**Background**
An integrator fits out service robots for one customer, an operator of care homes. The robots fetch, tidy and hand things over, among residents. The integrator needs a wheeled humanoid torso with two arms, to which it adds its own tools and software. Volume is 50 a year.

**Goals**
- Hold 5 kg in each hand at once, 1,100 mm from the shoulder, on floors that slope up to 2°, without tipping.
- Pick things off the floor and set them on shelves at 2,000 mm.
- Move an empty hand at 8 m/s.
- Grip objects up to 75 mm wide.
- Drive in any direction, along a counter too, at 1 m/s.
- Run four hours at an average of 280 W.
- Give the technician battery and fuses from above, on site.

**Constraints**
- Height 1,700 mm, and no more than 25 mm over that at any angle of the head. Base within 800 x 800 mm. With its arms hanging the robot passes doors of 1,100 mm clear width.
- Mass 90 kg, for the home's lifts and the carriers' ramps.
- 48 V, to suit the customer's chargers.
- Tool interface ISO 9409-1-31.5-4-M5 on each arm.
- Dry rooms, 5 to 40 °C, IP20.
- A stop button brings everything to rest within 1.5 s from full speed. A stopped arm can be pushed off a person.
- Build cost up to 60,000 dollars, with no more than 30,000 dollars of tooling for the whole product.

## Design

## What the loads come to

The arm I lay out reaches 1,227 mm from shoulder to grip. Held level, 5 kg asks 5 x 9.81 x 1.227 = 60 N m at the shoulder. The arm's own weight adds about 58, so each shoulder holds some 118 N m. Two such loads stand 956 mm ahead of the front wheels and tip the robot with 94 N m. That moment, not strength, shapes the base.

| Choice | Taken | Alternative, and why it loses |
|---|---|---|
| Base | four omni wheels | two driven wheels and castors can't move sideways |
| Front wheels | toed 20° from across | square across, only the rear pair would drive and brake ahead |
| Height | column with screw lift | folding legs hold 600 N on a lever of, say, 0.35 m: 210 N m, all day |
| Arm gearing | low-ratio planetary, mostly with a tendon | at 8 m/s a 100:1 reducer needs 6,200 rpm from its motor, and is harder to push back |
| Elbow motor | 287 mm above the elbow | on the elbow, its 1.7 kg would add 5 N m at a shoulder that has 8 to spare |

## Keeping the wheels down

The front wheels stand close behind the skirt, 573 mm ahead of the rear ones. The 6.8 kg battery lies at the very back of the base, 668 mm behind the front contacts. Its tray and the cross beam are steel, as counterweight. I estimate that the centre of mass stays 152 mm behind the front contacts with both arms out. With the front wheels 100 mm further back it would be 58, too thin for a stop. Their place costs 100 mm of reach past the bumper, which leaves 904.

A 2° slope takes 32 mm of the margin, and a stop of the base at 1 m/s² takes 94. The 26 mm left bear 29 N m, so the safety controller gives each shoulder no more than 14 N m over gravity there. It slows the base below 160 mm and stops outward moves below 130.

## Reaching the floor

With the shoulder at 1,462 mm the hand can't touch the floor. A 500 mm lift brings the shoulder to 962, and the hand meets the floor 762 mm ahead of it, well clear of the base.

The lift carries about 60 kg with both loads. On a 5 mm lead that is 0.5 N m to hold; the 1.27 N m motor gives 1,400 N. The screw is steel and the spine aluminium, so over 600 mm and 35 K they differ by 0.24 mm. The screw therefore hangs from its upper bearings, and the lower one floats with 1 mm of room.

The chest hangs on two stays that pass the column as 7.5 mm blades in 9.5 mm slots, too narrow for a finger. Each bears about 160 N m on a section 68 mm high, less its cable channel: 160,000 / 5,680 mm³ = 28 MPa, or 48 at the shoulder's peak. Doubled for the channel's corners that is 96, under the 160 or so that 7075 bears in fatigue.

## Torque, axis by axis

Two sizes of hollow gear motor serve all fourteen arm axes: eight large (3 N m) and six small (0.6 N m). Needs include estimated arm weights.

| Axis | Need, N m | Drive gives, rated | Reducer: load / rating |
|---|---|---|---|
| Shoulder pitch, 12 x 3.9 | 118 | 126 | 30 / 40 |
| Shoulder roll, 48 | 120 | 130 | 120 / 140 |
| Arm twist, 12 x 2.5 | 58 | 81 | 23 / 40 |
| Elbow, 12 x 2.5 | 52 | 81 | 21 / 40 |
| Forearm roll, 30 | 14 | 16 | 14 / 18 |
| Wrist yaw, 15 x 2 | 14 | 16 | 7 / 10 |
| Wrist pitch, 30 | 14 | 16 | 14 / 18 |
| Head tilt | 1 | 2 | – |

The shoulder's peak of 232 N m pulls 232 / 0.078 = 3 kN in a 3 mm cord good for 12 kN. Drums are at least 13 cord diameters across, but the idlers as little as 4. Preload, the knots in the drums, fatigue and creep also eat into the 12 kN, so the cords' life must be tested, and the idlers must grow if it is short. Crossed roller bearings carry shoulder pitch, arm twist and forearm roll. The forearm's sees 42 N m, about 1.3 kN equivalent against a static rating of 7.3 kN.

The elbow's axle runs from one arm plate through the fork into a pivot in the other, so both plates take the cord's pull edgewise. Every arm axis and the lift has a brake.

## Hands

A 1,000 N self-locking actuator pulls two cranks. Each pad presses with 500 x 11.3 / 58 = 98 N before friction in the pins, so 5 kg needs a friction coefficient a little over 0.25. The fingers stay parallel and open to about 86 mm. The palm stands on the tool flange's rim, round the 40 mm step that centres other tools.

## Fifty a year, 30,000 dollars of tools

The tooling limit rules out injection moulds for some thirty covers. It has to pay for four forming moulds and one extrusion die, which aren't priced yet; the rest needs only jigs.

| Pieces | Material | Process, and what it asks |
|---|---|---|
| Skirt, deck, chest shells | ABS | thermoformed; draft (2.6° on the skirt), round corners |
| Head, hoods, arm covers, bezels | resin | printed, mostly 2 mm walls |
| Spine | aluminium 6063 | extruded; rail and screw seats milled in one set-up |
| Chassis, keels | aluminium 6061 | laser cut, drilled |
| Column covers | aluminium 5052 | laser cut, bent |
| Beam, battery tray | steel S235 | laser cut, zinc plated |
| Joint plates, yokes, forks | aluminium 6061 | milled, mostly from two faces |
| Pulleys, drums, motor housings | aluminium 6061 | turned, then drilled; pulleys also milled |
| Stays, fingers; elbow axle | aluminium 7075 | milled; turned |
| Cord tensioners, rotor shafts | stainless 303 | sawn and slotted; turned |

Motors, reducers, brakes, drives, bearings, rails, screw, wheels, battery, computer, cameras and safety units are bought.

## Cables through turning joints

Each arm's three 5 mm cores make a bundle of 10.8 mm, which passes the shoulder roll motor's 11.5 mm guide tube. An energy chain takes them to the carriage, and a closed channel in the stay takes them past the slot. From the elbow's drive into the forearm one 6 mm cable is enough; it crosses the elbow's axis in a notch of the axle. From there a 5 mm cord goes on to the gripper, and hangs as a loop under the wrist. The camera cables arch from head to column and slide through long acetal guides, drawing slack from bights inside.

## Building and servicing

Gear motors are built and tested first. Then come chassis, spine and wheels, the electric units from above, lift, covers, carriage, chest, head and arms. Harnesses go in with bare contacts, which then click into their plugs.

In service the deck pulls off four magnets and slides up the column, which opens battery, fuses and computer. The strip between the column's slots comes off with two screws and opens screw and rails.

## Against the brief

| Target | Verdict |
|---|---|
| 5 kg a hand at 1,100 mm, slope 2° | to be tested; estimated limit 9.4°. Torque isn't shown: 118 of 126 N m at 1,227 mm rests on estimated weights, so the arms must be weighed, the motors' heat measured, and the ratio raised if need be |
| Floor to 2,000 mm | met: floor to 2,550 mm |
| Hand at 8 m/s | to be tested; 540°/s at the shoulder would give 11.6 |
| Grip 75 mm | met: 86 |
| Any direction, 1 m/s | to be tested; 900°/s at the wheels gives 1.19 |
| Four hours at 280 W | met by a new pack: 1,440 Wh / 280 W = 5.1 h; four hours take 78% of it, so an aged pack and one at 5 °C are to be tested |
| Battery, fuses from above | to be tested; the column's foot overhangs part of both, and the battery must tilt out past it; if a hand can't reach the fuses, their block must move |
| Height 1,700 mm, at most 25 over | met by the head: 1,706 at rest, 1,717 with the head back; the camera cables' arch as it nods forward has yet to be measured |
| Base 800 x 800 mm | met: 792 x 688 over the bumpers |
| Doors of 1,100 mm | met: 936 over the shoulders |
| 90 kg | missed: about 105 kg estimated |
| 48 V; tool interface | met; the flange's rim is 80 mm across, so a 40 mm step, 2 mm high, centres tools that don't use the 20 mm recess |
| 5 to 40 °C | screw: 1 mm of room for 0.24; the rest to be tested |
| IP20 | missed: a finger passes openings such as the 24 mm beside each stay in the chest's back; the two ports there are 11 mm high and keep it out |
| Stop within 1.5 s | to be tested; 1.2 s at 1 m/s² |
| Stopped arm yields | to be tested; a held button lifts the arm brakes, and the arm then sinks on its shorted motors: how fast must be worked out |
| Cost | not costed; two motor sizes, printed covers and few tools serve it, but quotes must show both limits kept before release |

Two weak spots could bring the robot down on someone and must be guarded against. The tipping margin depends on the controller, even on a level floor: the shoulders' peak is 114 N m over gravity, where 85 at each can lift the rear wheels, and a stop of the base at over 1.6 m/s² tips the robot too. The drives chosen monitor only a safe stop, so a fail-safe limit on torque and braking must still be designed. The wheels are unsprung on 24 mm rollers, so they want level floors and take a sill only at a creep. The rest I accept. The shoulders don't pass a 900 mm door. Turned fully aside, the head nods only 10°.

A hand at 8 m/s could injure a resident, so the radars slow the arms as well as the base. A hand reaches 1.2 m past the skirt; a person within 2.5 m of it holds the hands to 0.25 m/s. But the views of the front and side radars meet only some 0.7 m off the front corners, and legs nearer than that can go unseen.

Besides the tests, quotes and fail-safe limit asked for above, five steps still hold up the release, and the model below has none of them:

1. Fit a sensor that sees sills and slows the base in time, and test what height it takes. This need is missed so far. From 1 m/s the base stops in 0.5 m, so the sensor must see further than that, whichever way the robot drives; its place and its view past the skirt have to be worked out.
2. Test which speed of the hands is harmless, and lower the 0.25 m/s if need be.
3. Close the openings to under 12 mm with plates or grilles, and the shoulders' slots with bellows on both sides of the yokes, then test their folding and the cooling. The stays' heads pass the windows in the chest's back when the chest goes on, so the plates there must follow it.
4. Ask the buyer whether lifts and ramps bear 105 kg and the base of 792 mm; if not, arms and chest must get lighter.
5. Turn, move or add radars until their views meet close to the front corners, and test that they see a leg there.

design.py (build123d, millimetres) builds the pieces and their assembly, and ends with product, the parts list, where each made piece names the folder of its shop programs. Its other words: bodies: what moves as one, the first standing still; joins: how the copies of a body hold; joints: a tree, each at 0 in the pose drawn; stops: copies that meet at the end of a range; loops: pins that close a linkage; couples: gears, screws, belts and cables; rolls: how it runs on the floor; cables: drawn only; order: each copy with the way it comes from, and how far; show: about six seconds of the product at work; along: threaded on before the wire is fixed; slings: cloth or cord fast to two bodies; yearly: how many are made in a year; spec: the ratings, loads, sizes and flows of such a product; drives: what moves each axis; tools: tool points with their payload. Part 1 of 6:

FILE: design.py
"""X points to the robot's rear, y to its right, z up."""

import math
from collections import defaultdict
from functools import cache
from types import SimpleNamespace as Sizes

from build123d import *


# ---------------------------------------------------------------- axes
SHOULDER_X, SHOULDER_Y, SHOULDER_Z = -196, 327, 1462  # J1, J2 and J3 cross here
ELBOW_CRANK, UPPER_ARM = 61, 499  # the elbow lies so far ahead of the shoulder, and below it
FOREARM = 467  # elbow to wrist
FLANGE_OUT, GRIP_OUT = 104, 260  # wrist to tool flange, and to the middle of the pads
NECK_X, NECK_Z = -280, 1532  # pan and tilt cross here
LIFT_TRAVEL, OVERRUN = 500, 5  # the working stroke, and the room from each of its ends to a buffer

# ---------------------------------------------------------------- base
BASE_PLAN = [(-510, 335, 46), (208, 335, 18), (264, 150, 160)]  # corners of the right half at the seam: x, y, radius
SKIRT_Z, SEAM_Z, FLARE_Z = 21, 152, 305
SKIRT_DRAFT, SKIRT_EDGE, FORMED_WALL = 2.6, 11, 3
DECK_LINE = [(-510, 172), (-100, 217), (-10, 226), (280, 226)]  # height of the deck along x
DECK_EDGE, DECK_REAR_DROP, FLARE_WIDTH, FLARE_GAP = 18, 17, 88, 2
BUMPER_THICK, BUMPER_HIGH = 10, 60
BUMPER_TOP = Sizes(front=160, side=208, rear=196, wave=(-335, -50))
SKIRT_WINDOW = [(178, 309, 14), (-462, 309, 14), (-499, 206, 14), (-499, 170, 7), (-475, 170, 7)]  # notched for the front wheels
SKIRT_SCREWS = [(-484, 0), (-484, 140), (-484, -140), (188, 280), (188, -280)]
CHASSIS_Z, CHASSIS_THICK, CHASSIS_INSET = SKIRT_Z + FORMED_WALL, 4.76, 17
CHASSIS_TOP = CHASSIS_Z + CHASSIS_THICK
# Four omni wheels. The rear pair rolls straight ahead. The front pair is toed from across the base, so that it drives and brakes ahead as well
# as sideways, any three wheels hold the base, and it still meets the floor close behind the skirt
WHEEL_D, WHEEL_OUT, ROLLER = 152, 30, Sizes(count=12, d=24, long=25, pin=6)  # out: from the gear motor's face to the wheel's middle
WHEEL_SOCKET = Sizes(back=106, high=36)  # on the gear motor, from its face and its axis
FRONT_WHEEL, REAR_MOTOR = Sizes(x=-467, y=245, toe=20), Sizes(x=106, y=245)  # the middle of the wheel, and of the gear motor's face
BRACKET_THICK, BRACKET_HALF, BRACKET_SCREWS = 14, 42, (-28, 0, 28)
AXLE = Sizes(x=-462, thick=7.94, r=12, end=36, top=106, screws=(50, 120), wing_screw=26)  # x: its rear face; end and wing_screw: from the wheel's axis
KEEL_X = (AXLE.x, REAR_MOTOR.x + BRACKET_HALF)
BEAM = Sizes(half=260, top=100, bracket=(54, 90), keel=(54, 72))  # with the heights of its screws
KEEL_THICK, KEEL_TOP, KEEL_FEET, KEEL_BOLTS = 9.53, 272, (-420, -320, -220, -120, -20, 61, 132), (70, 160, 250)
POST_D, POST_Y, POST_X, POST_PAD, MAGNET, KEEPER = 15.875, 280, (-170, 10), 3, (15, 3), 1.52
BATTERY = Sizes(x=201, deep=84, wide=290, high=150, strap=50, foot=24, keys=[(-20, -110), (-20, 110)], outlet=(118, 110))
TRAY = Sizes(thick=7.94, half=255, screws=[(x, s * y) for x, y in ((168, 235), (168, 40), (236, 110)) for s in (1, -1)])
TRAY_TOP = CHASSIS_TOP + TRAY.thick
STRAP_R = 3
COMPUTER = Sizes(x=-165, size=130, high=56, holes=116)
BOARD = Sizes(x=-85, y=182, long=230, wide=120, holes=[(x, y) for x in (-110, -65, 110) for y in (-55, 55) if (x, y) != (-65, 55)] + [(31, 36), (12, -52)], lift=10)
PLUG_ROW, PLUG_SLOTS = 22, (-45, -11, 23, 57, 91)  # the plugs of the base's five motors
BOARD_PLUGS = {**{name: (x, PLUG_ROW) for name, x in zip(("front right wheel", "front left wheel", "rear left wheel", "lift", "rear right wheel"), PLUG_SLOTS)},
               "rail": (-87.7, 48), "battery": (-101, 20), "charger": (-106, -10), "main switch": (-86, -10), "converter": (-90, -42),
               "release": (-2, -52), "safety": (32, -30), "left arm": (52, -30), "right arm": (76, -30), "computer": (100, -30)}
# the electric units on the chassis; each has a foot at both ends, which is screwed down from above
UNIT_FOOT, CONTACTOR, CONTACTORS_AT = Sizes(thick=3.5, inset=5, wide=10), Sizes(holes=52, foot=11), [(35, -215), (-35, -215)]
UNITS = {"Converter": Sizes(x=-148, y=-205, long=110, wide=72, high=32), "Fuse block": Sizes(x=-45, y=-138, long=100, wide=56, high=30),
         "Brake chopper": Sizes(x=-160, y=-132, long=110, wide=50, high=40), "Safety controller": Sizes(x=-275, y=128, long=110, wide=50, high=45),
         "Inertial sensor": Sizes(x=-30, y=60, long=64, wide=24, high=14), "Radar": Sizes(long=70, wide=14, high=50)}
# Five radars look out through the skirt: x, y, z and the way that each looks, in degrees from the rear
RADARS = {"front": (-483, 70, CHASSIS_TOP, 180), "right": (-80, 308, CHASSIS_TOP, 90), "left": (-80, -308, CHASSIS_TOP, -90),
          "rear right": (215, 215, TRAY_TOP, 17), "rear left": (215, -215, TRAY_TOP, -17)}

# ---------------------------------------------------------------- column and lift
COLUMN_FRONT, COLUMN_SEAM, COLUMN_R, COVER_SHEET = -80, 50, 34, 1.52
COLUMN_FOOT, COLUMN_HEAD = (268, 197, 141), (1373, 179, 131)  # z, x of the back, half width
CAP_Z, CAP_TOP, CAP_EDGE, CAP_LIP = 1368, 1388, 5, 2
CABLE_PLATE = Sizes(x0=-46, x1=104, half=96, high=15, r=10, screws=[(-34, 84), (-34, -84), (92, 84), (92, -84)])
GUIDES, STOP_AT = [(-30, -42), (-30, 21)], (22, 46)
GUIDE = Sizes(d=17, tight=0.08, bore=13, long=50, lug=12)  # long: below the cable plate's top
# Below its guide each camera's cable hangs in a bight ahead of the carriage. x, y: the bush in the cap that holds its end; z: the centre of its bend
BIGHTS, COAX_SLOT = [(-58, 52, 880), (-58, -52, 1020)], 6
FORMER_THICK, FORMER_SCREWS, COVER_SCREWS = 9.53, (28, 112), (-20, 30, 70, 130)
SPINE = Sizes(front=18, back=104, half=82, wall=2.5, pad=8, channel=33, floor=59.5, ports=(26, 97), port_y=75,
              rail_seat=20, block_seat=60, lane=62, harness=(120, 1000), cameras=84, motor=540)  # its milled seats, and the holes for the cables
RAIL = Sizes(y=66, z=660, long=700, wide=15, pitch=60, end=20, high=12.5, stack=24, blocks=(1204, 1322), holes=26)  # size 15 profile rail
CARRIAGE = Sizes(x0=-16, x1=SPINE.rail_seat - RAIL.stack, z0=1180, z1=1360, half=86)
RETAINER = Sizes(thick=3.04, screws=[(x, y) for x in (-18, 18) for y in (-12, 12)])
SCREW_X, SCREW_HEAD_Z, SCREW_FOOT_Z, NUT_Z, BLOCK_BOLT_Y = 28, 1330, 760, 1285, 23
HEAD_HIGH, FOOT_HIGH, THRUST = 28, 68, (12, 32, 20)  # the screw's two blocks, and its pair of angular contact bearings
# The two stays that carry the chest pass the cover as thin blades, in slots too narrow for a finger
STAY = Sizes(y=66, thick=15.9, blade=7.5, thin=(-136, -34), neck=(1270, 1338), foot=(1184, 1356), bolts=(1196, 1270, 1344), pins=(1220, 1320),
             head_bolts=17, harness=1304, slot=9.5)
# Where it passes the slot, the harness lies in a closed channel of the blade, between a floor and a bonded cover
CHANNEL = Sizes(x=(-116, -30), wide=17, floor=-88, floor_thick=1.2, cover=(-110, -56), cover_wide=26, cover_thick=0.76)
# An energy chain beside the spine takes each arm's harness to the carriage; z: the top of each end's anchor
CHAIN = Sizes(y=108, r=48, outside=(26.5, 15), inside=(20, 10.5), pitch=20, fixed=968, moving=1268, bend=928, flange=3, screws=[(14, -7), (14, 7)])
ANCHORS = {"Upper": Sizes(x=SPINE.lane - 2 * CHAIN.r, y=CARRIAGE.half, z=CHAIN.moving, screw=(CARRIAGE.x0 + CARRIAGE.x1) / 2),
           "Lower": Sizes(x=SPINE.lane, y=SPINE.half, z=CHAIN.fixed, screw=SPINE.ports[1])}
ANCHOR_HIGH, ANCHOR_PITCH = 24, 12
CLAMP_SCREWS = Sizes(off=10.5, z=(5, 25))  # of the lift's coupling: from its axis, and from its lower end
COUPLING_Z = -51  # from the top of the screw's foot
STRIP = Sizes(z0=735, flange=16, r=2, tongue=60, backing=4.76, screws=(45, 10))  # between the slots; screws: y, and z from its lower edge
PANEL_HOLES = [(-72, 400), (0, 400), (72, 400), (0, 460)]  # main switch, reset button, charging socket and brake release
LIDAR = Sizes(z=345, deep=46, slot=(130, 10), plate=3.04, spacer=45, posts=[(y, z) for y in (-64, 64) for z in (310, 332)], screws=[(-18, 320), (18, 320)])

# ---------------------------------------------------------------- chest and head
CHEST_X, CHEST_Z, CHEST_HALF, CHEST_WALL = -215, 1430, 194, 3.5  # the shells part at CHEST_X
CHEST_FRONT = [146, 146, 149, 152, 153, 153, 154, 157, 159]  # radius from the top round to the bottom, in even steps
CHEST_REAR = [146, 137, 121, 113, 118, 133, 148, 157, 159]
CHEST_BAND, CHEST_SINK = 77, 9  # half width and depth of the sunk middle band
CHEST_END = Sizes(x=-212, z=1462, r=104)  # the round opening at each side
CHEST_VENTS, CHEST_PORT = (1468, 1476, 1484, 1492), Sizes(y=104, z=1322, wide=44, high=11)
NECK_HOLE, NECK_HOLE_TILT, NECK_SLOT = 98, 25, 62  # the slot lets the front shell off past the struts
# spacers from the frame to the shells
SHELL_POSTS = {-1: Sizes(y=56, z=1451, foot=-317, long=45, head=-365.2), 1: Sizes(y=62, z=1388, foot=-165.3, long=70, head=-92.3)}
BEZEL_POSTS = [(-80, 46), (0, 92), (46, -77)]  # from the shoulder axis
SIDE_Y, BACK = 140, Sizes(x=-173, z=1332, thick=25.4, high=57.15, bolts=(13, 18), pins=22)  # the bar between the chest's sides
J1_MOTOR = (-88, -70)  # from the shoulder axis
J1_STOP = Sizes(r=72, buffers=(154, 286), thread=8, stud=11, sleeve=14)  # a screw's head in the pulley meets these 5 degrees past each end of the range
NECK_DECK = Sizes(z=1447, thick=8, x0=SHELL_POSTS[-1].foot, x1=-240, bolts=(-306, -262))
SERVO = Sizes(wide=28.5, long=46.5, high=34, axis=11.25, horn=20.5, horn_high=3, pcd=16, holes=(22, 40))  # X-series bus servo
UPPER_BAR = Sizes(x=-326, z=1671, wide=186, high=52, deep=104, tilt=12, edge=7, camera=32)  # camera: from the front to the camera's back
LOWER_BAR = Sizes(x=-322, z=1616, wide=184, high=34, deep=52, tilt=28, edge=3, camera=17)
STRUT = Sizes(y=20, thick=9.5, wide=28, lean=21, long=88)
HEAD_POSTS, HEAD_PLUGS, HEAD_CABLES = Sizes(x=-311, y=48, z=1628), (-56, 66), (12, 10)

# ---------------------------------------------------------------- arms, from the shoulder's centre (y outward)
WALL = 2  # of the printed covers
HOOD_PLAN = [(-10, 10, 104), (88, 8, 80), (90, 55, 86)]  # circles that the hood's outline runs round
HOOD_Z, HOOD_SPLIT, HOOD_SLOT = (-97, 65), (3, 23), (-29, 35, 70, -76)  # slot: x from, x to, y to, z from; its ends stay about 30 from the yoke
HOOD_SCREWS = [(-68, -26), (-68, 26), (84, -40), (96, 106)]
LID = Sizes(plan=[(-8, 10, 103), (85, -21, 48)], high=15, screws=[(-72, -34), (-62, 66), (104, -30), (48, 56)])
PLATE, CHEEK_X, FLOOR_Z, J3_MOTOR = 12, (33, 61), -60, (116, 45)
# P-clips hold the harness on the shoulder's floor, clear of the J2 motor; ahead of them it turns back to the J3 axis in a free bight
CLIP = Sizes(bore=11, thick=0.8, wide=9, reach=12, x=(8, -8), y=32, bight=-46)
THROUGH_PLUG = Sizes(deep=16, half=11, long=16, cores=48, latch=1.2, barb=0.7)  # on the J2 drive; cores: how far from the motor's axis they pass
CHEEK_BOLTS = [(x, y) for x in (40, 54) for y in (-46, 46)]
YOKE = Sizes(x0=-25, x1=31, ring=54, root=32, neck=24, foot=154, bolts=[(x, z) for x in (-15, 21) for z in (-43, 43)])
ARM_DEEP, ARM_WIDE, ARM_R, SEAM_DROP = 112, 138, 16, 302
# z, x, deep, wide, radius
COLLAR = [(-150, 0, ARM_DEEP, ARM_WIDE, ARM_R), (-138, -1, 118, 139, 22), (-128, -5, 138, 142, 38), (-121, -15, 186, 150, 54), (-99, -15, 190, 152, 56)]
VISOR = (-76, -138)  # ahead of this x the collar hangs down to this z
SEAM_SCREWS = (-34, 0, 34)
ELBOW_R, ELBOW_WIDE, ELBOW_SLOT, DISC_D, HEEL, HEEL_R = 88, 150, 53, 152, (-52, 22), 84
ARM_HEAD_X, ARM_HEAD_Z, ARM_PLATE_Y, J4_DROP, J4_FACE = 36, (-114, -100), (54, 62), 212, 34
ARM_HEAD_BOLTS, MOUNT_POSTS = (-26, 0, 26), [(-28, 56), (28, 56), (-14, -58)]
ARM_WEB, ARM_TIE = Sizes(x=-19, z0=-400, z1=-316, bolts=(-390, -326)), (32, -296)
FORK = Sizes(inner=21, outer=37, r=40, slim=31, wall=94, face=104, half=30, pcd=66)
ELBOW_AXLE = Sizes(neck=22, spigot=17, end=-50, notch=(-18, 0), corner=5)  # end and notch: y from the arm's middle; the spigot is the trunnion's bore
CUP_SCREWS, TONGUE_SCREWS = 68, [(2, 66), (36, 58)]
GUARD = Sizes(r=53.5, y=(39.3, 56), long=133, wrap=35, screws=[(-32, 112), (-32, 128)])  # over the elbow's cord, measured along its front span

# ---------------------------------------------------------------- forearms, from the wrist's centre
CORE = Sizes(half=65, high=58, flat=42, shoulder=30)
PANEL = Sizes(half=37, high=77, end=254)
CUFF_X, NOTCH_X, NOTCH_HALF, NOTCH_R = (285, 362.5), 69, 29, 93
WRIST_YAW, WRIST_PITCH = 70, 50  # to each side
DOME = Sizes(front=66, high=79, crown=36)  # outside the crown's radius it is open wherever the hand's stem can swing
SHIELD = Sizes(arc=[(58.5, NOTCH_HALF), (51.8, 47), (40, 62)], half=64, web=43, arms=(34, 45), thick=3.5, back=24, screw=(6, 39.5))  # turns in that opening; arc: radius and height
SEAM_BAND, SEAM = 9, (0.8, 0.6)  # from the cuff's joint to the line on each side of it; width and depth of a seam line
BONE_Z, J5_MOTOR, J6_MOTOR, FOREARM_WEB = (46, 54), 345, 180, (100, 144)
# the forearm's own bearing, a crossed roller 60 x 76 x 8, with what clamps its rings
ROLL = Sizes(bore=60, outside=76, wide=8, nip=0.1, inner_land=65, outer_land=71, washer=3, plate=3.04, spigot=16, bolts=(22, 41), screws=(60, 76))  # nip: what the rings stand proud
# The J5 motor is centred on its own output. Two slim arms take its torque and give way along the axis, so its bearing and the forearm's don't fight
TORQUE_PLATE = Sizes(thick=4.76, ring=66, arm=5, root=(41, -8), relief=(32, 1))
SHELL_SCREWS, DOME_SCREWS, CUFF_SCREW, LOOP_AT = [(118, 0), (240, 0)], [(52, -10), (52, 10)], 322, (38, 33)
HUB_D, HUB_END, HUB_RINGS, RING_D, RING_THICK, LOOP_BUSH = 54, 88, (46, 50, 54), 80, 14, Sizes(d=16, z=(62, 78))
FLANGE_STEP = Sizes(d=40, high=2)  # centres tools; it stands on the tool flange's rim, and RING_THICK includes it
CROSS = Sizes(gap=10, side=18, window=34, high=45, front=15, pcd=15)
STEM, STEM_WAY = Sizes(half=8, r=23, neck=9, head=26, bolts=20, pins=12.5, lead=3.5), 6.5
PIN_SLOT = Sizes(play=0.5, deep=5)  # in the tool flange, along the line of the stem's two pins
STUB_SHOULDER = STEM.half + 0.1  # the hub's counter bearing is pressed against it

# ---------------------------------------------------------------- grippers, from the tool flange
PALM = Sizes(long=72, half=40, high=16, slot=5.2, pivot=64, inner=19, outer=33, bolts=[(y, z) for y in (-31, 31) for z in (-8, 8)])
LINK = Sizes(x=58, y=10, r=4.5, half=5, tail=12, tail_lean=19, nose=7)
FINGER = Sizes(long=55, high=11, pad=(40, 20, 1.5))

# ---------------------------------------------------------------- gear motors and tendons
# z runs from the output face toward the tail. Steps are (diameter, length or z); bolt circles are (diameter, count, thread).
LARGE = Sizes(name="Large", spigot=(18, 3), carrier=64, nose=(84, 14), flange=(102, 24), pilot=(70, 2),  # reducer
              bolts=(94, 8, 4), outer=(52, 8, 5), inner=(27, 6, 4),  # its bolt circles: case, and two in the output
              shell=86, foot=5, cap=7, bearing=(17, 26, 5), hub=22, bore=13.5, tube=(12.6, 11.5),  # housing, shaft and guide tube
              stator=(80, 59, 30, 4), leads=(34, 3.5),  # stator: outside, bore, stack, end turns; its leads: radius, thickness
              brake=(62, 14, 42), drive=(72, 48, 3), drum=(40, 27, 13.5), cord=3,  # brake: outside, length, disc; drum: pitch, length, the cords' plane
              slider=(24, 9.525, 4.2), eye_pin=(5, 10, 5),  # tensioner: length, square, slot; its pin: diameter, length, from the end
              window=(38, 9.8, 3.5), jack=(4, 20, 22),  # the tensioner's window, and its screw: thread, length, seat
              bollard=5, horn=(12, 28), lane=5.3)  # radius of a pulley's bollard; of a horn, and how far along the rim; the way round both
SMALL = Sizes(name="Small", spigot=(12, 2), carrier=38, nose=(48, 10), flange=(64, 16), pilot=(40, 1.5),
              bolts=(57, 6, 3), outer=(30, 6, 3), inner=(20, 6, 3),
              shell=50, foot=4, cap=6, bearing=(12, 21, 5), hub=15, bore=8.6, tube=(7.85, 6.94),
              stator=(46, 31, 20, 3), leads=(20.5, 1.5),
              brake=(38, 9, 27), drive=(48, 32, 2.5), drum=(30, 15, 8), cord=2,
              slider=(13, 6.35, 2.9), eye_pin=(3, 6, 3.2), window=(23, 6.6, 2.7), jack=(2.5, 12, 13.5), bollard=4, horn=(8, 21), lane=2.9)
for g in (LARGE, SMALL):
    g.wall_z = g.flange[1] + g.bearing[2]
    g.stator_z = g.wall_z + 1 + g.stator[3]
    g.cap_z = g.stator_z + g.stator[2] + g.stator[3] + 1
    g.shell_z = g.cap_z + g.cap
    g.brake_z = g.shell_z + 2
    g.drive_z = g.brake_z + g.brake[1]
    g.tail_z = g.drive_z + 8
    g.sun_z = g.nose[1] - 2.5
    g.ring = g.bearing[0] + 7
LOW_RATIO, HIGH_RATIO, THIRD_STAGE = 12, 48, 16  # of the large reducer: ahead of a tendon, and alone, when its nose is so much longer
TWIST_DRUM = 20  # shorter than the others, as the hood leaves no more room
J1_PULLEY, ARM_PULLEY, WRIST_PULLEY, IDLER_D = 156, 100, 60, 13  # pitch diameters
PULLEYS = {"shoulder": J1_PULLEY, "twist": ARM_PULLEY, "elbow": ARM_PULLEY, "wrist": WRIST_PULLEY}
CHORDS = {"shoulder": (62, 0), "twist": (37.5, 90), "elbow": (38.3, 180), "wrist": (20.5, 90)}  # where each pulley has its tensioner: radius, angle
RUN_OUT = 0.06  # horns and bollards run out so far above a groove's root
LARGE_SOCKET = Sizes(x=-38.5, deep=7, half=14)  # on the rim of the large drive; x: its face
LOW_PLUG = Sizes(x=-14.5, y=-7, high=7)  # on the J7 drive, under the hub cover: the face where the leads go in
FLAT = 0.6  # depth of the flats on a rotor shaft
CROSSED = Sizes(bore=35, outside=95, wide=15, split=65, inner=45, outer=83)  # crossed roller bearing 35 x 95 x 15, with its bolt circles
BEARINGS = {"6001": (12, 28, 8), "6005": (25, 47, 12), "6801": SMALL.bearing, "6803": LARGE.bearing, "6805": (25, 37, 7)}
ENCODER = Sizes(bore=28, ring=38, outside=56, thick=4)

PITCH = {2: 0.4, 2.5: 0.45, 3: 0.5, 4: 0.7, 5: 0.8, 6: 1, 8: 1.25, 12: 1.75}
CLEAR = {2.5: 2.9, 3: 3.4, 4: 4.5, 5: 5.5, 6: 6.6, 8: 9}
CAP_HEAD = {2.5: 4.5, 3: 5.5, 4: 7, 5: 8.5, 6: 10, 8: 13}
LEAD_IN, FIT = 0.4, 0.02  # chamfer of seats and spigots; what a spigot is under its bore
TIGHT = 0.01  # what a journal is over its bearing's bore, and a seat under its outer ring; the bearings have C3 play
PIN_SEAT, PIN_SLIP = 3.98, 4.02  # reamed, for a 4 m6 pin that is pressed in, and for one that slides
SPRING_PIN_HOLE = {4: 4.1, 6: 6.1}

# ================================================================ features
ADD, CUT, KEEP = Mode.ADD, Mode.SUBTRACT, Mode.INTERSECT
WAYS = {"+X": Vector(1, 0, 0), "-X": Vector(-1, 0, 0), "+Y": Vector(0, 1, 0), "-Y": Vector(0, -1, 0), "+Z": Vector(0, 0, 1), "-Z": Vector(0, 0, -1)}


def polar(r, degrees):
    return r * math.cos(math.radians(degrees)), r * math.sin(math.radians(degrees))


def circle_of(pcd, count, start=None, about=(0, 0)):
    """A bolt circle; one with an even number of holes straddles the x axis."""
    start = (0 if count % 2 else 180 / count) if start is None else start
    return [(about[0] + x, about[1] + y) for x, y in (polar(pcd / 2, start + 360 * k / count) for k in range(count))]


def grid(a, b, about=(0, 0)):
    return [(about[0] + i * a / 2, about[1] + j * b / 2) for i in (-1, 1) for j in (-1, 1)]


def spot(axis, point, level):
    """A point of a view along an axis: (x, y) along Z, (x, z) along Y, (y, z) along X."""
    a, b = point[:2]
    return {"Z": Vector(a, b, level), "Y": Vector(a, level, b), "X": Vector(level, a, b)}[axis[-1]]


def tangents(circles):
    """Where a line that runs anticlockwise round circles (x, y, r) leaves each and meets the next; it passes outside one of negative r."""
    runs = []
    for (x0, y0, r0), (x1, y1, r1) in zip(circles, [*circles[1:], circles[0]]):
        a = math.atan2(y1 - y0, x1 - x0) - math.acos((r0 - r1) / math.hypot(x1 - x0, y1 - y0))
        runs.append((Vector(x0 + r0 * math.cos(a), y0 + r0 * math.sin(a)), Vector(x1 + r1 * math.cos(a), y1 + r1 * math.sin(a))))
    return runs


def belt_line(circles):
    runs, edges = tangents(circles), []
    for (a, b), (c, _), (_, _, r) in zip(runs, [*runs[1:], runs[0]], [*circles[1:], circles[0]]):
        edges += [Edge.make_line(a, b), *([Edge.make_tangent_arc(b, b - a, c)] if r else [])]
    return Wire(edges)


def hull(circles, grow=0):
    return Face(belt_line([(x, y, r + grow) for x, y, r in circles]))


def corner_circles(corners):
    """The circles that round the corners (x, y, r) of an anticlockwise polygon."""
    circles = []
    for before, corner, after in zip([corners[-1], *corners], corners, [*corners[1:], corners[0]]):
        p, r = Vector(*corner[:2]), corner[2] if len(corner) > 2 else 0
        a, b = (Vector(*before[:2]) - p).normalized(), (Vector(*after[:2]) - p).normalized()
        centre = p + (a + b).normalized() * r / math.sin(math.radians(a.get_angle(b)) / 2)
        circles.append((centre.X, centre.Y, math.copysign(r, b.cross(a).Z)))
    return circles


def outline(corners, grow=0):
    return hull(corner_circles(corners), grow)


def both_sides(corners):
    """The anticlockwise polygon of which corners, in order of falling x, are the half above the x axis."""
    return [*corners, *((x, -y, *r) for x, y, *r in reversed(corners) if y)]


def oblong(a0, a1, b0, b1, r=0):
    return outline([(a0, b0, r), (a1, b0, r), (a1, b1, r), (a0, b1, r)])


def stadium(long, wide, at=(0, 0)):
    return hull([(at[0] - (long - wide) / 2, at[1], wide / 2), (at[0] + (long - wide) / 2, at[1], wide / 2)])


def sector(r, start, end):
    return Face(Wire([Edge.make_line(polar(r, end), (0, 0)), Edge.make_line((0, 0), polar(r, start)),
                      Edge.make_three_point_arc(polar(r, start), polar(r, (start + end) / 2), polar(r, end))]))


def laid(sketch, axis, level):
    return {"Z": Plane.XY.offset(level), "Y": Plane.XZ.offset(-level), "X": Plane.YZ.offset(level)}[axis] * sketch


def slab(sketch, start, end, axis="Z", mode=ADD):
    """Extrudes a sketch along an axis, from one level to another."""
    extrude(laid(sketch, axis, start), amount=end - start, dir=WAYS["+" + axis], mode=mode)


def block(x0, x1, y0, y1, z0, z1, r=0, mode=ADD):
    slab(oblong(x0, x1, y0, y1, r), z0, z1, mode=mode)


def rounds(d, start, end, at=((0, 0),), axis="Z", mode=ADD):
    add([Solid.make_cylinder(d / 2, abs(end - start), Plane(spot(axis, p, min(start, end)), z_dir=WAYS["+" + axis])) for p in at], mode=mode)


def half_section(steps):
    """A sketch for revolving, from corners (diameter, z) or (diameter, z, chamfer)."""
    corners, points = [Vector(s[0] / 2, 0, s[1]) for s in steps], []
    for before, p, after, step in zip([corners[-1], *corners], corners, [*corners[1:], corners[0]], steps):
        points += [p + (q - p).normalized() * step[2] for q in (before, after)] if len(step) > 2 else [p]
    return Face(Wire.make_polygon(points))


def turned(*steps, mode=ADD):
    revolve(half_section(steps), Axis.Z, mode=mode)


def sink(steps, at, way, level):
    """Cuts a stepped hole (diameter, depth) at each point, from a level along a way."""
    tool = Solid.revolve(half_section([(0, steps[0][1]), *steps, (0, steps[-1][1])]), 360, Axis.Z)
    add([tool.moved(Plane(spot(way, p, level), z_dir=WAYS[way]).location) for p in at], mode=CUT)


def drilled(d, at, way, level, depth):
    sink([(d, 0), (d, depth)], at, way, level)


def seat(d, at, way, level, depth):
    """A bore for a bearing or spigot, with its lead-in."""
    sink([(d + 2 * LEAD_IN, 0), (d, LEAD_IN), (d, depth)], at, way, level)


def tap_steps(m, depth):
    core = round(m - PITCH[m], 2) if m < 8 else round(m - PITCH[m] + 0.01, 1)
    return [(m, 0), (m, depth), (core, depth), (core, depth + 3 * PITCH[m])]


def tapped(m, at, way, level, depth, through=False):
    sink(tap_steps(m, depth)[: 2 if through else 4], at, way, level)


def counterbored(m, at, way, level, depth, head=None):
    d, head = CAP_HEAD[m] + (0.5 if m < 5 else 1), head or m + 0.5
    sink([(d, 0), (d, head), (CLEAR[m], head), (CLEAR[m], depth)], at, way, level)


def countersunk(m, at, way, level, depth):
    d = 2.24 * m
    sink([(d, 0), (CLEAR[m], (d - CLEAR[m]) / 2), (CLEAR[m], depth)], at, way, level)


def sink_slanted(steps, places):
    """Cuts a stepped hole at each (point, direction)."""
    tool = Solid.revolve(half_section([(0, steps[0][1]), *steps, (0, steps[-1][1])]), 360, Axis.Z)
    add([tool.moved(Plane(p, z_dir=way).location) for p, way in places], mode=CUT)


def smooth(table):
    """A smooth curve through the points (x, value) of a table, which doesn't overshoot them."""
    rates = [(b[1] - a[1]) / (b[0] - a[0]) for a, b in zip(table, table[1:])]
    slopes = [rates[0], *(2 * p * q / (p + q) if p * q > 0 else 0 for p, q in zip(rates, rates[1:])), rates[-1]]

    def value(x):
        k = max(0, min(len(table) - 2, sum(p[0] <= x for p in table) - 1))
        (x0, a), (x1, b) = table[k : k + 2]
        t, h = (x - x0) / (x1 - x0), x1 - x0
        return (1 + 2 * t) * (1 - t) ** 2 * a + t * (1 - t) ** 2 * h * slopes[k] + t * t * (3 - 2 * t) * b + t * t * (t - 1) * h * slopes[k + 1]
    return value


def ease(t):
    t = min(max(t, 0), 1)
    return t * t * (3 - 2 * t)


def sculpted(surface, rows, columns, wall, along, across):
    """The smooth face through the points surface(row, column), moved in by wall, and its edges: first the two that lie
    in planes square to the axis along (the first and last row), then the two that lie square to across."""
    def point(u, v):
        p = surface(u, v)
        if wall:
            p -= (surface(u, v + 0.1) - surface(u, v - 0.1)).cross(surface(u + 0.1, v) - surface(u - 0.1, v)).normalized() * wall
        for axis, edge, mark in ((WAYS[along], u in rows, (u, columns[0])), (WAYS[across], v in columns, (rows[0], v))):
            p += axis * (surface(*mark) - p).dot(axis) if edge else Vector()
        return p
    halves = lambda first, last: [k / 2 for k in range(2 * first, 2 * last + 1)]
    face = Face.make_surface_from_array_of_points([[point(u, v) for v in halves(*columns)] for u in halves(*rows)], tol=0.2, min_deg=3, max_deg=3)
    return face, face.edges().sort_by(lambda e: abs((e @ 1 - e @ 0).dot(WAYS[along])))


def mirrored(part):
    """The same piece for the other side."""
    with BuildPart() as other:
        add(part)
        mirror(about=Plane.XZ, mode=Mode.REPLACE)
    return other.part


# ================================================================ the skin
def base_corners():
    return both_sides(BASE_PLAN[::-1])


def column_section(z):
    """x of the back and half width of the column at a height."""
    t = (z - COLUMN_FOOT[0]) / (COLUMN_HEAD[0] - COLUMN_FOOT[0])
    return tuple(a + t * (b - a) for a, b in zip(COLUMN_FOOT[1:], COLUMN_HEAD[1:]))


def column_outline(z, grow=0):
    back, half = column_section(z)
    return oblong(COLUMN_FRONT - grow, back + grow, -half - grow, half + grow, COLUMN_R + grow)


@cache
def deck_rims():
    """The deck's outer and inner rim, from the middle of the rear round to the middle of the front: for each, marks that face each other."""
    back, half = column_section(FLARE_Z)
    inner = [(back, half, COLUMN_R), (COLUMN_FRONT, half, COLUMN_R)]
    rims = []
    for circles, grow in ((corner_circles(base_corners()), 0), (corner_circles(both_sides(inner)), FLARE_GAP + FORMED_WALL)):
        circles = [(x, y, r + grow) for x, y, r in circles]
        runs, points = tangents(circles), []
        for k, (x, y, r) in enumerate(circles[: len(circles) // 2]):
            (a, b), c = runs[k - 1], runs[k][0]
            points.append([(a + b) / 2 if k == 0 else a, b])
            arc = Edge.make_tangent_arc(b, b - a, c)
            points.append([arc.position_at(t / 24) for t in range(25)])
        points.append([c, Vector(c.X, 0)])
        line = [p for run in points for p in run[:-1]] + [points[-1][-1]]
        lengths = [0]
        for a, b in zip(line, line[1:]):
            lengths.append(lengths[-1] + (b - a).length)
        rims.append((line, lengths))
    (_, outer), (_, inner) = rims
    marks = [(0, 0, 0), (9, outer[25], inner[1] - 4), (16, outer[26], inner[9]), (21, outer[50], inner[18]), (35, outer[51], inner[29]),
             (43, outer[75], inner[47]), (52, outer[76], inner[51])]
    return rims, marks


deck_height = smooth(DECK_LINE)


@cache
def deck_profile(v):
    """The deck's section from the rim to the column, v steps round from the rear (0) to the front (52): its end at the rim, the way in from there, and distance and height along it."""
    rims, marks = deck_rims()
    ends = []
    for k, (line, lengths) in enumerate(rims):
        s = smooth([(m[0], m[k + 1]) for m in marks])(v)
        i = max(0, min(len(line) - 2, sum(q <= s for q in lengths) - 1))
        ends.append(line[i] + (line[i + 1] - line[i]) * ((s - lengths[i]) / (lengths[i + 1] - lengths[i])))
    rim, neck = ends
    span, way = (neck - rim).length, (neck - rim).normalized()
    hump = 1 - ease((v - 3) / 16)  # behind the column the deck swells instead of flaring
    edge, flare = DECK_EDGE * min(1, span / 120), min(FLARE_WIDTH, 0.55 * span)
    top = lambda s: deck_height(rim.X + way.X * s) - DECK_REAR_DROP * ease((rim.X + way.X * s - 150) / 60) * (1 - ease(s / span))
    reach = edge * (1 + ease((v - 9) / 5) * (1 - ease((v - 16) / 4)))  # by the rear corners the section meets the rim at a slant
    run, foot, brim = span - flare - reach - 1, top(span - flare), top(1 + reach)
    flared = [(-0.6, SEAM_Z - 10), (-0.2, SEAM_Z + 1), (1 + 0.04 * reach, brim - 0.72 * edge), (1 + 0.29 * reach, brim - 0.29 * edge),
              *((1 + reach + run * t, top(1 + reach + run * t)) for t in (0, 0.15, 0.5, 0.85, 1)),
              *((span - flare * (1 - a), foot + (FLARE_Z - foot) * b) for a, b in ((0.36, 0.07), (0.68, 0.28), (0.9, 0.62), (1, 1))),
              (span + 1.5, FLARE_Z + 14)]
    swollen = [*flared[:2], *((span * a, z)
                              for a, z in ((0.01, 186), (0.04, 204), (0.08, 218), (0.13, 230), (0.24, 247), (0.38, 259), (0.53, 269), (0.68, 278), (0.82, 286),
                                           (0.94, 295), (1, FLARE_Z))), (span + 2.5, FLARE_Z + 14)]
    knots = (-2, 0, 2, 4, 6, 8, 12, 16, 18, 20, 22, 24, 26, 28)
    return rim, way, *(smooth([(t, a[i] + hump * (b[i] - a[i])) for t, a, b in zip(knots, flared, swollen)]) for i in (0, 1))


def deck_surface(u, v):
    rim, way, distance, height = deck_profile(min(abs(v), 104 - v))
    p = rim + way * distance(u)
    return Vector(p.X, p.Y if 0 <= v <= 52 else -p.Y, height(u))


def deck_faces(wall=0, rows=(0, 26)):
    """The deck's outside, or its inside: the two halves, and the lower and the upper rim."""
    right, rims = sculpted(deck_surface, rows, (0, 52), wall, "+Z", "+Y")
    return [right, right.mirror(Plane.XZ)], [Wire([e, e.mirror(Plane.XZ)]) for e in rims[:2]]


@cache
def skirt_body(wall=0, above=0):
    """The skirt as a solid tub, or the room inside it."""
    rise = math.tan(math.radians(SKIRT_DRAFT))
    with BuildPart() as tub:
        extrude(laid(outline(base_corners(), above * rise - wall), "Z", SEAM_Z + above), amount=SEAM_Z + above - SKIRT_Z - wall, dir=(0, 0, -1),
                taper=SKIRT_DRAFT)
        fillet(tub.edges().group_by(Axis.Z)[0], SKIRT_EDGE - wall)
    return tub.part


def chest_surface(side):
    """A chest shell's outside, side -1 in front and 1 behind: u along y, v from the top (0) to the bottom (24)."""
    radius = smooth([(3 * k, r) for k, r in enumerate(CHEST_REAR if side > 0 else CHEST_FRONT)])
    across = smooth([(0, 0), (4, 48), (6, 66), (9, 77), (12, 88), (14, 106), (17, 142), (20, 171), (23, 187), (26, CHEST_HALF), (28, CHEST_HALF + 5)])
    closing = smooth([(0, 0), (12, 0), (14, 0.01), (17, 0.08), (20, 0.28), (23, 0.63), (26, 1), (28, 1.3)])
    dx, dz = CHEST_END.x - CHEST_X, CHEST_END.z - CHEST_Z

    def surface(u, v):
        y, t, w = across(abs(u)), closing(abs(u)), min(max(v, 0), 24)
        up, out = polar(1, w * 7.5)
        reach = side * out * dx + up * dz
        end = reach + math.sqrt(reach**2 + CHEST_END.r**2 - dx**2 - dz**2)
        r = radius(w) + (end - radius(w)) * t - CHEST_SINK * (1 - ease((y - CHEST_BAND + 9) / 18)) * (1 - ease((w - 5) / 6))
        past = 16 * abs(v - w)  # beyond the parting the wall runs on straight, with draft
        return Vector(CHEST_X + side * (r * out - past), math.copysign(y, u) * side, CHEST_Z + (r + 0.05 * past) * up)
    return surface


@cache
def chest_body(side, wall=0):
    """A chest shell as a solid, a little beyond its trimmed edges, or the room inside it."""
    face, rims = sculpted(chest_surface(side), (-28, 28), (-1, 25), wall, "+Y", "+X")
    chords = [Edge.make_line(e @ 0, e @ 1) for e in rims[:2]]
    return Solid(Shell([face, *(Face(Wire(pair)) for pair in zip(rims, chords)), Face(Wire([*rims[2:], *chords]))])).fix()


@cache
def hood_body(wall=0):
    with BuildPart() as hood:
        slab(hull(HOOD_PLAN, -wall), HOOD_Z[0] + wall, HOOD_Z[1] - wall)
        fillet(hood.edges().group_by(Axis.Z)[0], 8 - wall)
        fillet(hood.edges().group_by(Axis.Z)[-1], 3.5 - wall)
        with Locations((0, -200, -134)):
            Sphere(138 + wall, rotation=(0, 0, -90), mode=CUT)  # the scoop under the inner side
    return hood.part


def arm_section(z, x, deep, wide, r, wall):
    return laid(oblong(x - deep / 2 + wall, x + deep / 2 - wall, wall - wide / 2, wide / 2 - wall, r - wall), "Z", z)


@cache
def sleeve_body(wall=0):
    """The upper arm from the seam up: square, flaring into a collar under the hood."""
    with BuildPart() as sleeve:
        loft([arm_section(z, *rest, wall * (1.7 if -135 < z < -110 else 1)) for z, *rest in [(-SEAM_DROP, *COLLAR[0][1:]), *COLLAR]], ruled=True)
    return sleeve.part


@cache
def crank_body(wall=0):
    """The cranked lower half of the upper arm, from the elbow's centre."""
    with BuildPart() as crank:
        loft([arm_section(UPPER_ARM - SEAM_DROP - 0.4, ELBOW_CRANK, ARM_DEEP, ARM_WIDE, ARM_R, wall * 1.1),
              arm_section(24, -5, 170, ELBOW_WIDE - 4, 12, wall * 1.1)], ruled=True)
    return crank.part


def core_section(wall=0, grow=0):
    return outline(both_sides([(CORE.half + grow, CORE.shoulder + grow, 30), (CORE.flat + grow, CORE.high + grow, 14),
                               (-CORE.flat - grow, CORE.high + grow, 14), (-CORE.half - grow, CORE.shoulder + grow, 30)]), -wall)


@cache
def forearm_body(wall=0):
    """The upper half of the forearm between cuff and wrist, with its raised panel."""
    with BuildPart() as panel:
        loft([laid(oblong(0, PANEL.end + grow - wall, wall - PANEL.half - grow, PANEL.half + grow - wall, 12 + grow - wall), "Z", z)
              for z, grow in ((CORE.high - 8, 5), (PANEL.high - wall, 0))], ruled=True)
        fillet(panel.edges().group_by(Axis.Z)[-1], 6 - wall)
    with BuildPart() as forearm:
        slab(core_section(wall), NOTCH_X, CUFF_X[0], "X")
        add(panel.part)
        block(NOTCH_X, CUFF_X[0], -100, 100, 0, 100, mode=KEEP)
    return forearm.part


@cache
def dome_body(wall=0):
    """The dome over the wrist."""
    def section(x, half, high, power):
        turns = [k * math.pi / 12 for k in range(24)]
        reach = [(abs(math.cos(t)) ** power + abs(math.sin(t)) ** power) ** (-1 / power) for t in turns]
        return Wire([Edge.make_spline([Vector(x, r * half * math.sin(t), -r * high * math.cos(t)) for t, r in zip(turns, reach)], periodic=True,
                                      parameters=list(map(float, range(25))))])
    sections = [section(x, CORE.half + 1 - wall, DOME.high - wall, 2.7) for x in (NOTCH_X, 52, 35, 18)]
    for angle in range(0, 84, 12):
        along, size = (c ** (2 / 2.4) for c in polar(1, angle)[::-1])
        sections.append(section(-(DOME.front - wall) * along if angle else 1, (CORE.half + 1 - wall) * size, (DOME.high - wall) * size, 2.7 - angle / 200))
    return Solid.make_loft(sections)


def bar_place(bar):
    """A head bar's own frame: x backward along its depth, tilted nose down."""
    return Pos(bar.x, 0, bar.z) * Rot(0, -bar.tilt, 0)


# ================================================================ standard parts
def hexagon(flats):
    return Face(Wire.make_polygon([polar(flats / math.sqrt(3), 60 * k) for k in range(6)]))


def make_screw(kind, m, length):
    """ISO 4762 (Cap), ISO 7380 (Button), ISO 10642 (Countersunk), ISO 4026 (Set) or a pan head tapping screw."""
    tip = [(0, -length), (0.77 * m, -length), (m, 0.12 * m - length)]
    key = {2.5: 2, 3: 2.5, 4: 3, 5: 4, 6: 5, 8: 6}.get(m, 2)
    with BuildPart() as screw:
        if kind == "Cap":
            turned(*tip, (m, 0), (CAP_HEAD[m], 0), (CAP_HEAD[m], m, 0.09 * m), (0, m))
            slab(hexagon(key), 0.45 * m, m, mode=CUT)
        elif kind == "Button":
            turned(*tip, (m, 0), (1.9 * m, 0), (1.9 * m, 0.08 * m), (1.5 * m, 0.36 * m), (0.85 * m, 0.55 * m), (0, 0.55 * m))
            slab(hexagon(0.63 * m), 0.2 * m, m, mode=CUT)
        elif kind == "Countersunk":
            turned(*tip, (m, -0.62 * m), (2.24 * m, 0), (0, 0))
            slab(hexagon(0.63 * m), -0.45 * m, 0, mode=CUT)
        elif kind == "Set":
            turned(*tip, (m, 0, 0.1 * m), (0, 0))
            slab(hexagon(m / 2), -m / 2, 0, mode=CUT)
        else:
            turned((0, -length), (0.6, -length), (m, 0.8 * m - length), (m, 0), (1.9 * m, 0), (1.9 * m, 0.48 * m), (1.24 * m, 0.83 * m), (0, 0.83 * m))
    return screw.part


def make_ring(bore, outside, wide):
    """A plain ring: a magnet ring, a buffer, a ring nut."""
    with BuildPart() as ring:
        turned((bore, 0), (outside, 0), (outside, wide), (bore, wide))
    return ring.part


def make_inner_race(bore, outside, wide):
    with BuildPart() as race:
        land = round(bore + 0.32 * (outside - bore), 1)
        turned((bore, 0, 0.3), (land, 0), (land, wide), (bore, wide, 0.3))
    return race.part


def make_outer_race(bore, outside, wide):
    with BuildPart() as race:
        land = round(bore + 0.32 * (outside - bore), 1) + 0.4
        turned((land, 0), (outside, 0, 0.3), (outside, wide, 0.3), (land, wide))
    return race.part


def make_pin(d, length):
    with BuildPart() as pin:
        turned((0, 0), (d, 0, 0.1 * d), (d, length, 0.1 * d), (0, length))
    return pin.part


def make_spring_pin(d, length):
    """ISO 8752, as it sits in its hole; the slit is left out."""
    with BuildPart() as pin:
        outside = SPRING_PIN_HOLE[d] + 0.04
        turned((0.6 * d, 0), (outside, 0, 0.1 * d), (outside, length, 0.1 * d), (0.6 * d, length))
    return pin.part


def make_magnet(d, length):
    with BuildPart() as magnet:
        turned((0, 0), (d, 0, 0.15), (d, length, 0.15), (0, length))
    return magnet.part


def make_crossed_inner():
    """Inner ring of the crossed roller bearing; z = 0 is the face toward the pulley."""
    with BuildPart() as ring:
        turned((CROSSED.bore, 0), (CROSSED.split - 5, 0), (CROSSED.split - 5, 5), (CROSSED.split, 7.5), (CROSSED.split - 5, 10),
               (CROSSED.split - 5, CROSSED.wide), (CROSSED.bore, CROSSED.wide))
        counterbored(4, circle_of(CROSSED.inner, 8), "-Z", CROSSED.wide, CROSSED.wide)
    return ring.part

def make_crossed_outer():
    with BuildPart() as ring:
        gap = CROSSED.split + 0.2
        turned((gap - 5, 0), (CROSSED.outside, 0), (CROSSED.outside, CROSSED.wide), (gap - 5, CROSSED.wide), (gap - 5, 10), (gap, 7.5), (gap - 5, 5))
        counterbored(4, circle_of(CROSSED.outer, 8), "+Z", 0, CROSSED.wide)
    return ring.part


def make_roll_ring(outer):
    """A ring of the forearm's thin crossed roller bearing."""
    face, d = (ROLL.outside, 67.2) if outer else (ROLL.bore, 67)
    with BuildPart() as ring:
        turned((face, 0, 0.3), (d, 0), (d, 3), (d + 2, ROLL.wide / 2), (d, ROLL.wide - 3), (d, ROLL.wide), (face, ROLL.wide, 0.3))
    return ring.part


def make_encoder_head():
    with BuildPart() as head:
        turned((ENCODER.ring + 1, 0), (ENCODER.outside - 0.1, 0), (ENCODER.outside - 0.1, ENCODER.thick), (ENCODER.ring + 1, ENCODER.thick))
    return head.part


def make_idler(g):
    """A track roller that steadies a span of the tendon; z = 0 is the face that it is screwed to. Roller and stud are drawn as one"""
    plane = g.drum[2] + 2
    with BuildPart() as idler:
        turned((0, -9 if g is LARGE else -7), (5, -9 if g is LARGE else -7), (5, 0), (8, 0), (8, plane - g.cord - 1), (IDLER_D, plane - g.cord - 1),
               (IDLER_D, plane + g.cord + 1, 0.4), (0, plane + g.cord + 1))
        slab(hexagon(10), 0, 3)
        slab(hexagon(3), plane, plane + g.cord + 1, mode=CUT)
    return idler.part


def tendon_circles(g, pulley, distance, side):
    """Pulley at the origin, drum along +x, and the idler that presses the span on one side in by 3 mm."""
    wheels = [(0, 0, pulley / 2), (distance, 0, g.drum[0] / 2)]
    a, b = tangents(wheels)[0]
    out = (b - a).normalized().cross(Vector(0, 0, 1))
    p = b + (a - b).normalized() * (g.flange[0] / 2 + 6) + out * (IDLER_D / 2 + g.cord / 2 - 3)
    idler = (p.X, -side * p.Y, -(IDLER_D + g.cord) / 2)
    return [wheels[0], idler, wheels[1]] if side < 0 else [*wheels, idler]


def idler_at(g, pulley, joint, motor, side):
    """Where the idler stands in a view that shows joint and motor; side 1 is left of the way from the one to the other."""
    way = Vector(*motor) - Vector(*joint)
    x, y, _ = next(c for c in tendon_circles(g, pulley, way.length, side) if c[2] < 0)
    p = Vector(*joint) + way.normalized() * x + Vector(0, 0, 1).cross(way.normalized()) * y
    return round(p.X, 2), round(p.Y, 2)


def make_tendon(g, pulley, distance, side):
    """Two cords side by side, one for each way. The spliced eye of one lies over the pulley's bollard, that of the other on the tensioner's pin."""
    # Each plain end is knotted in the drum's bore, behind dead turns. The cords are drawn as closed loops, without eyes, knots and dead turns
    path, apart = belt_line(tendon_circles(g, pulley, distance, side)), 0.45 * g.cord
    with BuildSketch(Plane(path @ 0, x_dir=(0, 0, 1), z_dir=path % 0)) as cords:
        with Locations((-apart, 0), (apart, 0)):
            Circle(g.cord / 2 - 0.01)
    with BuildPart() as tendon:
        sweep(cords.sketch, path)
    return tendon.part


def make_bush(cable):
    """For a 15 mm hole; it grips its cable."""
    with BuildPart() as bush:
        turned((cable, -4), (15.8, -4, 0.6), (15.8, 0), (21, 0), (21, 3, 0.6), (17, 3), (17, 9), (19, 9), (19, 12, 0.6), (cable, 12))
    return bush.part


def make_bushing(d, wall):
    """A snap bushing for a hole in a wall; z = 0 is the wall's outer face."""
    with BuildPart() as bushing:
        bore = d - 2.5
        turned((bore, 1.5), (d + 3, 1.5), (d + 3, 0), (d - 0.1, 0), (d - 0.1, -wall - 0.1), (d + 0.8, -wall - 0.1), (d - 0.6, -wall - 1.5), (bore, -wall - 1.5))
    return bushing.part


def make_stop_buffer():
    """A hardened stop pin, 10 across above its thread, with a sleeve of polyurethane."""
    s = J1_STOP
    with BuildPart() as buffer:
        turned((0, -s.stud), (s.thread, -s.stud, 0.4), (s.thread, 0), (s.sleeve, 0), (s.sleeve, 8, 0.6), (0, 8))
    return buffer.part


def make_loop_bush():
    """Holds the end of the loop's sleeve, and lets the cord slide; z = 0 is its outer end."""
    d, long = LOOP_BUSH.d - 0.06, LOOP_BUSH.z[1] - LOOP_BUSH.z[0]
    with BuildPart() as bush:
        turned((12, 0), (d, 0), (d, long, 0.5), (12, long), (7, long - 4), (7, 6), (12, 6))
    return bush.part


def make_gland():
    """Grips the loop's 5 mm cord, whose sleeve lies over its head; z = 0 lies on the tool flange's rim."""
    with BuildPart() as gland:
        turned((5, -3), (11, -3, 0.6), (11, 0), (7.94, 0), (7.94, 10, 0.5), (5, 10))
    return gland.part


def make_standoff(m, length):
    """Hexagon spacer, male at z = 0 and female at the top."""
    with BuildPart() as post:
        slab(hexagon(m + 2.5), 0, length)
        rounds(m, -m - 1.5, 0)
        drilled(m, [(0, 0)], "-Z", length, 7)
    return post.part


def make_cable_clip():
    """A P-clip; its screw lies along z."""
    c, middle = CLIP, CLIP.bore / 2 + CLIP.thick
    with BuildPart() as clip:
        rounds(2 * middle, -c.wide / 2, c.wide / 2, [(0, middle)], "Y")
        block(0, c.reach + 4, -c.wide / 2, c.wide / 2, 0, 2 * c.thick)
        rounds(c.bore, -c.wide, c.wide, [(0, middle)], "Y", CUT)
        drilled(CLEAR[3], [(c.reach, 0)], "+Z", 0, 2 * c.thick)
    return clip.part


def make_through_plug():
    """An angled plug that the harness passes through along the motor's axis; about that axis, as the drive is. Two latches hook behind the socket."""
    p, face = THROUGH_PLUG, drive_socket(LARGE)
    side, root, hook = LARGE_SOCKET.half + 0.1, face.X - 10, face.X + LARGE_SOCKET.deep + 0.05
    latch = [(root, p.half - 1), (root, side), (hook, side), (hook, side - p.barb), (hook + 2, side + 0.3), (hook + 2, side + p.latch), (root - 2, side + p.latch), (root - 2, p.half - 1)]
    with BuildPart() as plug:
        block(face.X - p.deep, face.X, -p.half, p.half, face.Z - p.long / 2 + 1, face.Z + p.long / 2 + 1)
        chamfer(plug.edges().filter_by(Axis.Z).group_by(Axis.X)[0], 3)
        for s in (1, -1):
            slab(Face(Wire.make_polygon([(x, s * y) for x, y in latch[::s]])), face.Z - 3, face.Z + 3)
    return plug.part


# ================================================================ gear motors
def make_reducer_case(g, longer=0):
    with BuildPart() as case:
        back = g.flange[1] - g.pilot[1]
        turned((g.carrier + 0.2, 1 - longer), (g.nose[0] - FIT, 1 - longer, 0.5), (g.nose[0] - FIT, g.nose[1]), (g.flange[0], g.nose[1]), (g.flange[0], g.flange[1]),
               (g.pilot[0], g.flange[1]), (g.pilot[0], back),
               (g.ring - 0.8, back), (g.ring - 0.8, back - 1), (g.carrier + 0.2, back - 1))
        drilled(CLEAR[g.bolts[2]], circle_of(*g.bolts[:2]), "+Z", g.nose[1], g.flange[1])
    return case.part


def make_reducer_output(g, longer=0):
    with BuildPart() as carrier:
        back, bore, face = g.flange[1] - g.pilot[1] - 1.1, g.tube[0] + FIT, -longer
        turned((bore, face - g.spigot[1]), (g.spigot[0] - FIT, face - g.spigot[1], 0.4), (g.spigot[0] - FIT, face), (g.carrier, face), (g.carrier, back),
               (g.ring - 0.8, back), (g.ring - 0.8, g.sun_z - 0.1), (bore, g.sun_z - 0.1))
        for pcd, count, m in (g.outer, g.inner):
            drilled(m, circle_of(pcd, count), "+Z", face, g.sun_z - 0.5)
    return carrier.part


def bore_flat(g, z0, z1):
    """The flat in a hub's bore, which meets the one on the rotor shaft."""
    block(g.bearing[0] / 2 - FLAT + 0.02, g.bearing[0] / 2 + 1, -4, 4, z0, z1)


def make_reducer_sun(g):
    with BuildPart() as sun:
        back = g.flange[1] - g.pilot[1] - 0.3
        turned((g.bearing[0] + 0.04, g.sun_z), (g.ring - 1, g.sun_z), (g.ring - 1, back), (g.bearing[0] + 0.04, back))
        bore_flat(g, g.sun_z, back)
    return sun.part


def cap_screws(g):
    """The three screws round the end cap: where each head lies, and the way in."""
    return [(Vector(*polar(g.shell / 2, a), g.cap_z + g.cap / 2), -Vector(*polar(1, a))) for a in (30, 150, 270)]


def make_motor_housing(g):
    with BuildPart() as housing:
        face, front, outside = g.flange[1], g.flange[1] - g.pilot[1], g.bearing[1] - TIGHT
        turned((outside - 3, front), (g.pilot[0] - FIT, front, LEAD_IN), (g.pilot[0] - FIT, face), (g.flange[0], face, LEAD_IN),
               (g.flange[0], face + g.foot, LEAD_IN), (g.shell, face + g.foot), (g.shell, g.shell_z),
               (g.stator[0], g.shell_z, LEAD_IN), (g.stator[0], g.stator_z), (g.stator[0] - 3, g.stator_z), (g.stator[0] - 3, g.wall_z),
               (outside, g.wall_z, LEAD_IN), (outside, face), (outside - 3, face))
        drilled(CLEAR[g.bolts[2]], circle_of(*g.bolts[:2]), "+Z", face, g.foot)
        sink_slanted([(6, 0), (CLEAR[2.5], 1.55), (CLEAR[2.5], 4)], cap_screws(g))
    return housing.part


def lead_holes(g):
    """One for each of the motor's three leads, which pass it in sleeves of glass and silicone."""
    return [polar(g.leads[0], 90 + a) for a in (-9, 0, 9)]


def make_motor_cap(g):
    with BuildPart() as cap:
        outside, floor = g.bearing[1] - TIGHT, g.cap_z + g.bearing[2]
        turned((outside, g.cap_z, LEAD_IN), (g.stator[0] - FIT, g.cap_z, LEAD_IN), (g.stator[0] - FIT, g.shell_z), (g.shell, g.shell_z),
               (g.shell, g.brake_z, LEAD_IN), (outside - 3, g.brake_z), (outside - 3, floor), (outside, floor))
        tapped(g.drive[2], circle_of(g.drive[1], 3), "-Z", g.brake_z, g.cap + 2, through=True)
        drilled(g.leads[1] + 0.7, lead_holes(g), "-Z", g.brake_z, g.cap + 2)
        sink_slanted(tap_steps(2.5, 5), [(p + way * (g.shell - g.stator[0] + FIT) / 2, way) for p, way in cap_screws(g)])
    return cap.part


def make_rotor_shaft(g):
    with BuildPart() as shaft:
        d, collar, end = g.bearing[0] + TIGHT, g.bearing[0] + 2.8, g.drive_z + 3
        turned((g.bore, g.sun_z + 0.2), (d, g.sun_z + 0.2, LEAD_IN), (d, g.wall_z), (collar, g.wall_z), (collar, g.stator_z - 2), (g.hub + 3, g.stator_z - 2),
               (g.hub + 3, g.stator_z), (g.hub - 0.04, g.stator_z),
               (g.hub - 0.04, g.stator_z + g.stator[2], LEAD_IN), (collar - 0.4, g.stator_z + g.stator[2]), (collar - 0.4, g.cap_z - 0.2), (d, g.cap_z - 0.2),
               (d, end, LEAD_IN), (g.bore, end))
        block(g.bearing[0] / 2 - FLAT, d, -d, d, g.sun_z, g.flange[1] - g.pilot[1], mode=CUT)  # drives the sun
        block(g.bearing[0] / 2 - FLAT, d, -d, d, g.brake_z, end, mode=CUT)  # takes the brake's hub
    return shaft.part


def make_stator(g):
    with BuildPart() as stator:
        (outside, bore, long, turns), z = g.stator, g.stator_z
        turned((bore + 2, z - turns, 0.8), (outside - 5, z - turns, 0.8), (outside - 5, z), (outside - 0.05, z), (outside - 0.05, z + long),
               (outside - 5, z + long), (outside - 5, z + long + turns, 0.8),
               (bore + 2, z + long + turns, 0.8), (bore + 2, z + long), (bore, z + long), (bore, z), (bore + 2, z))
    return stator.part
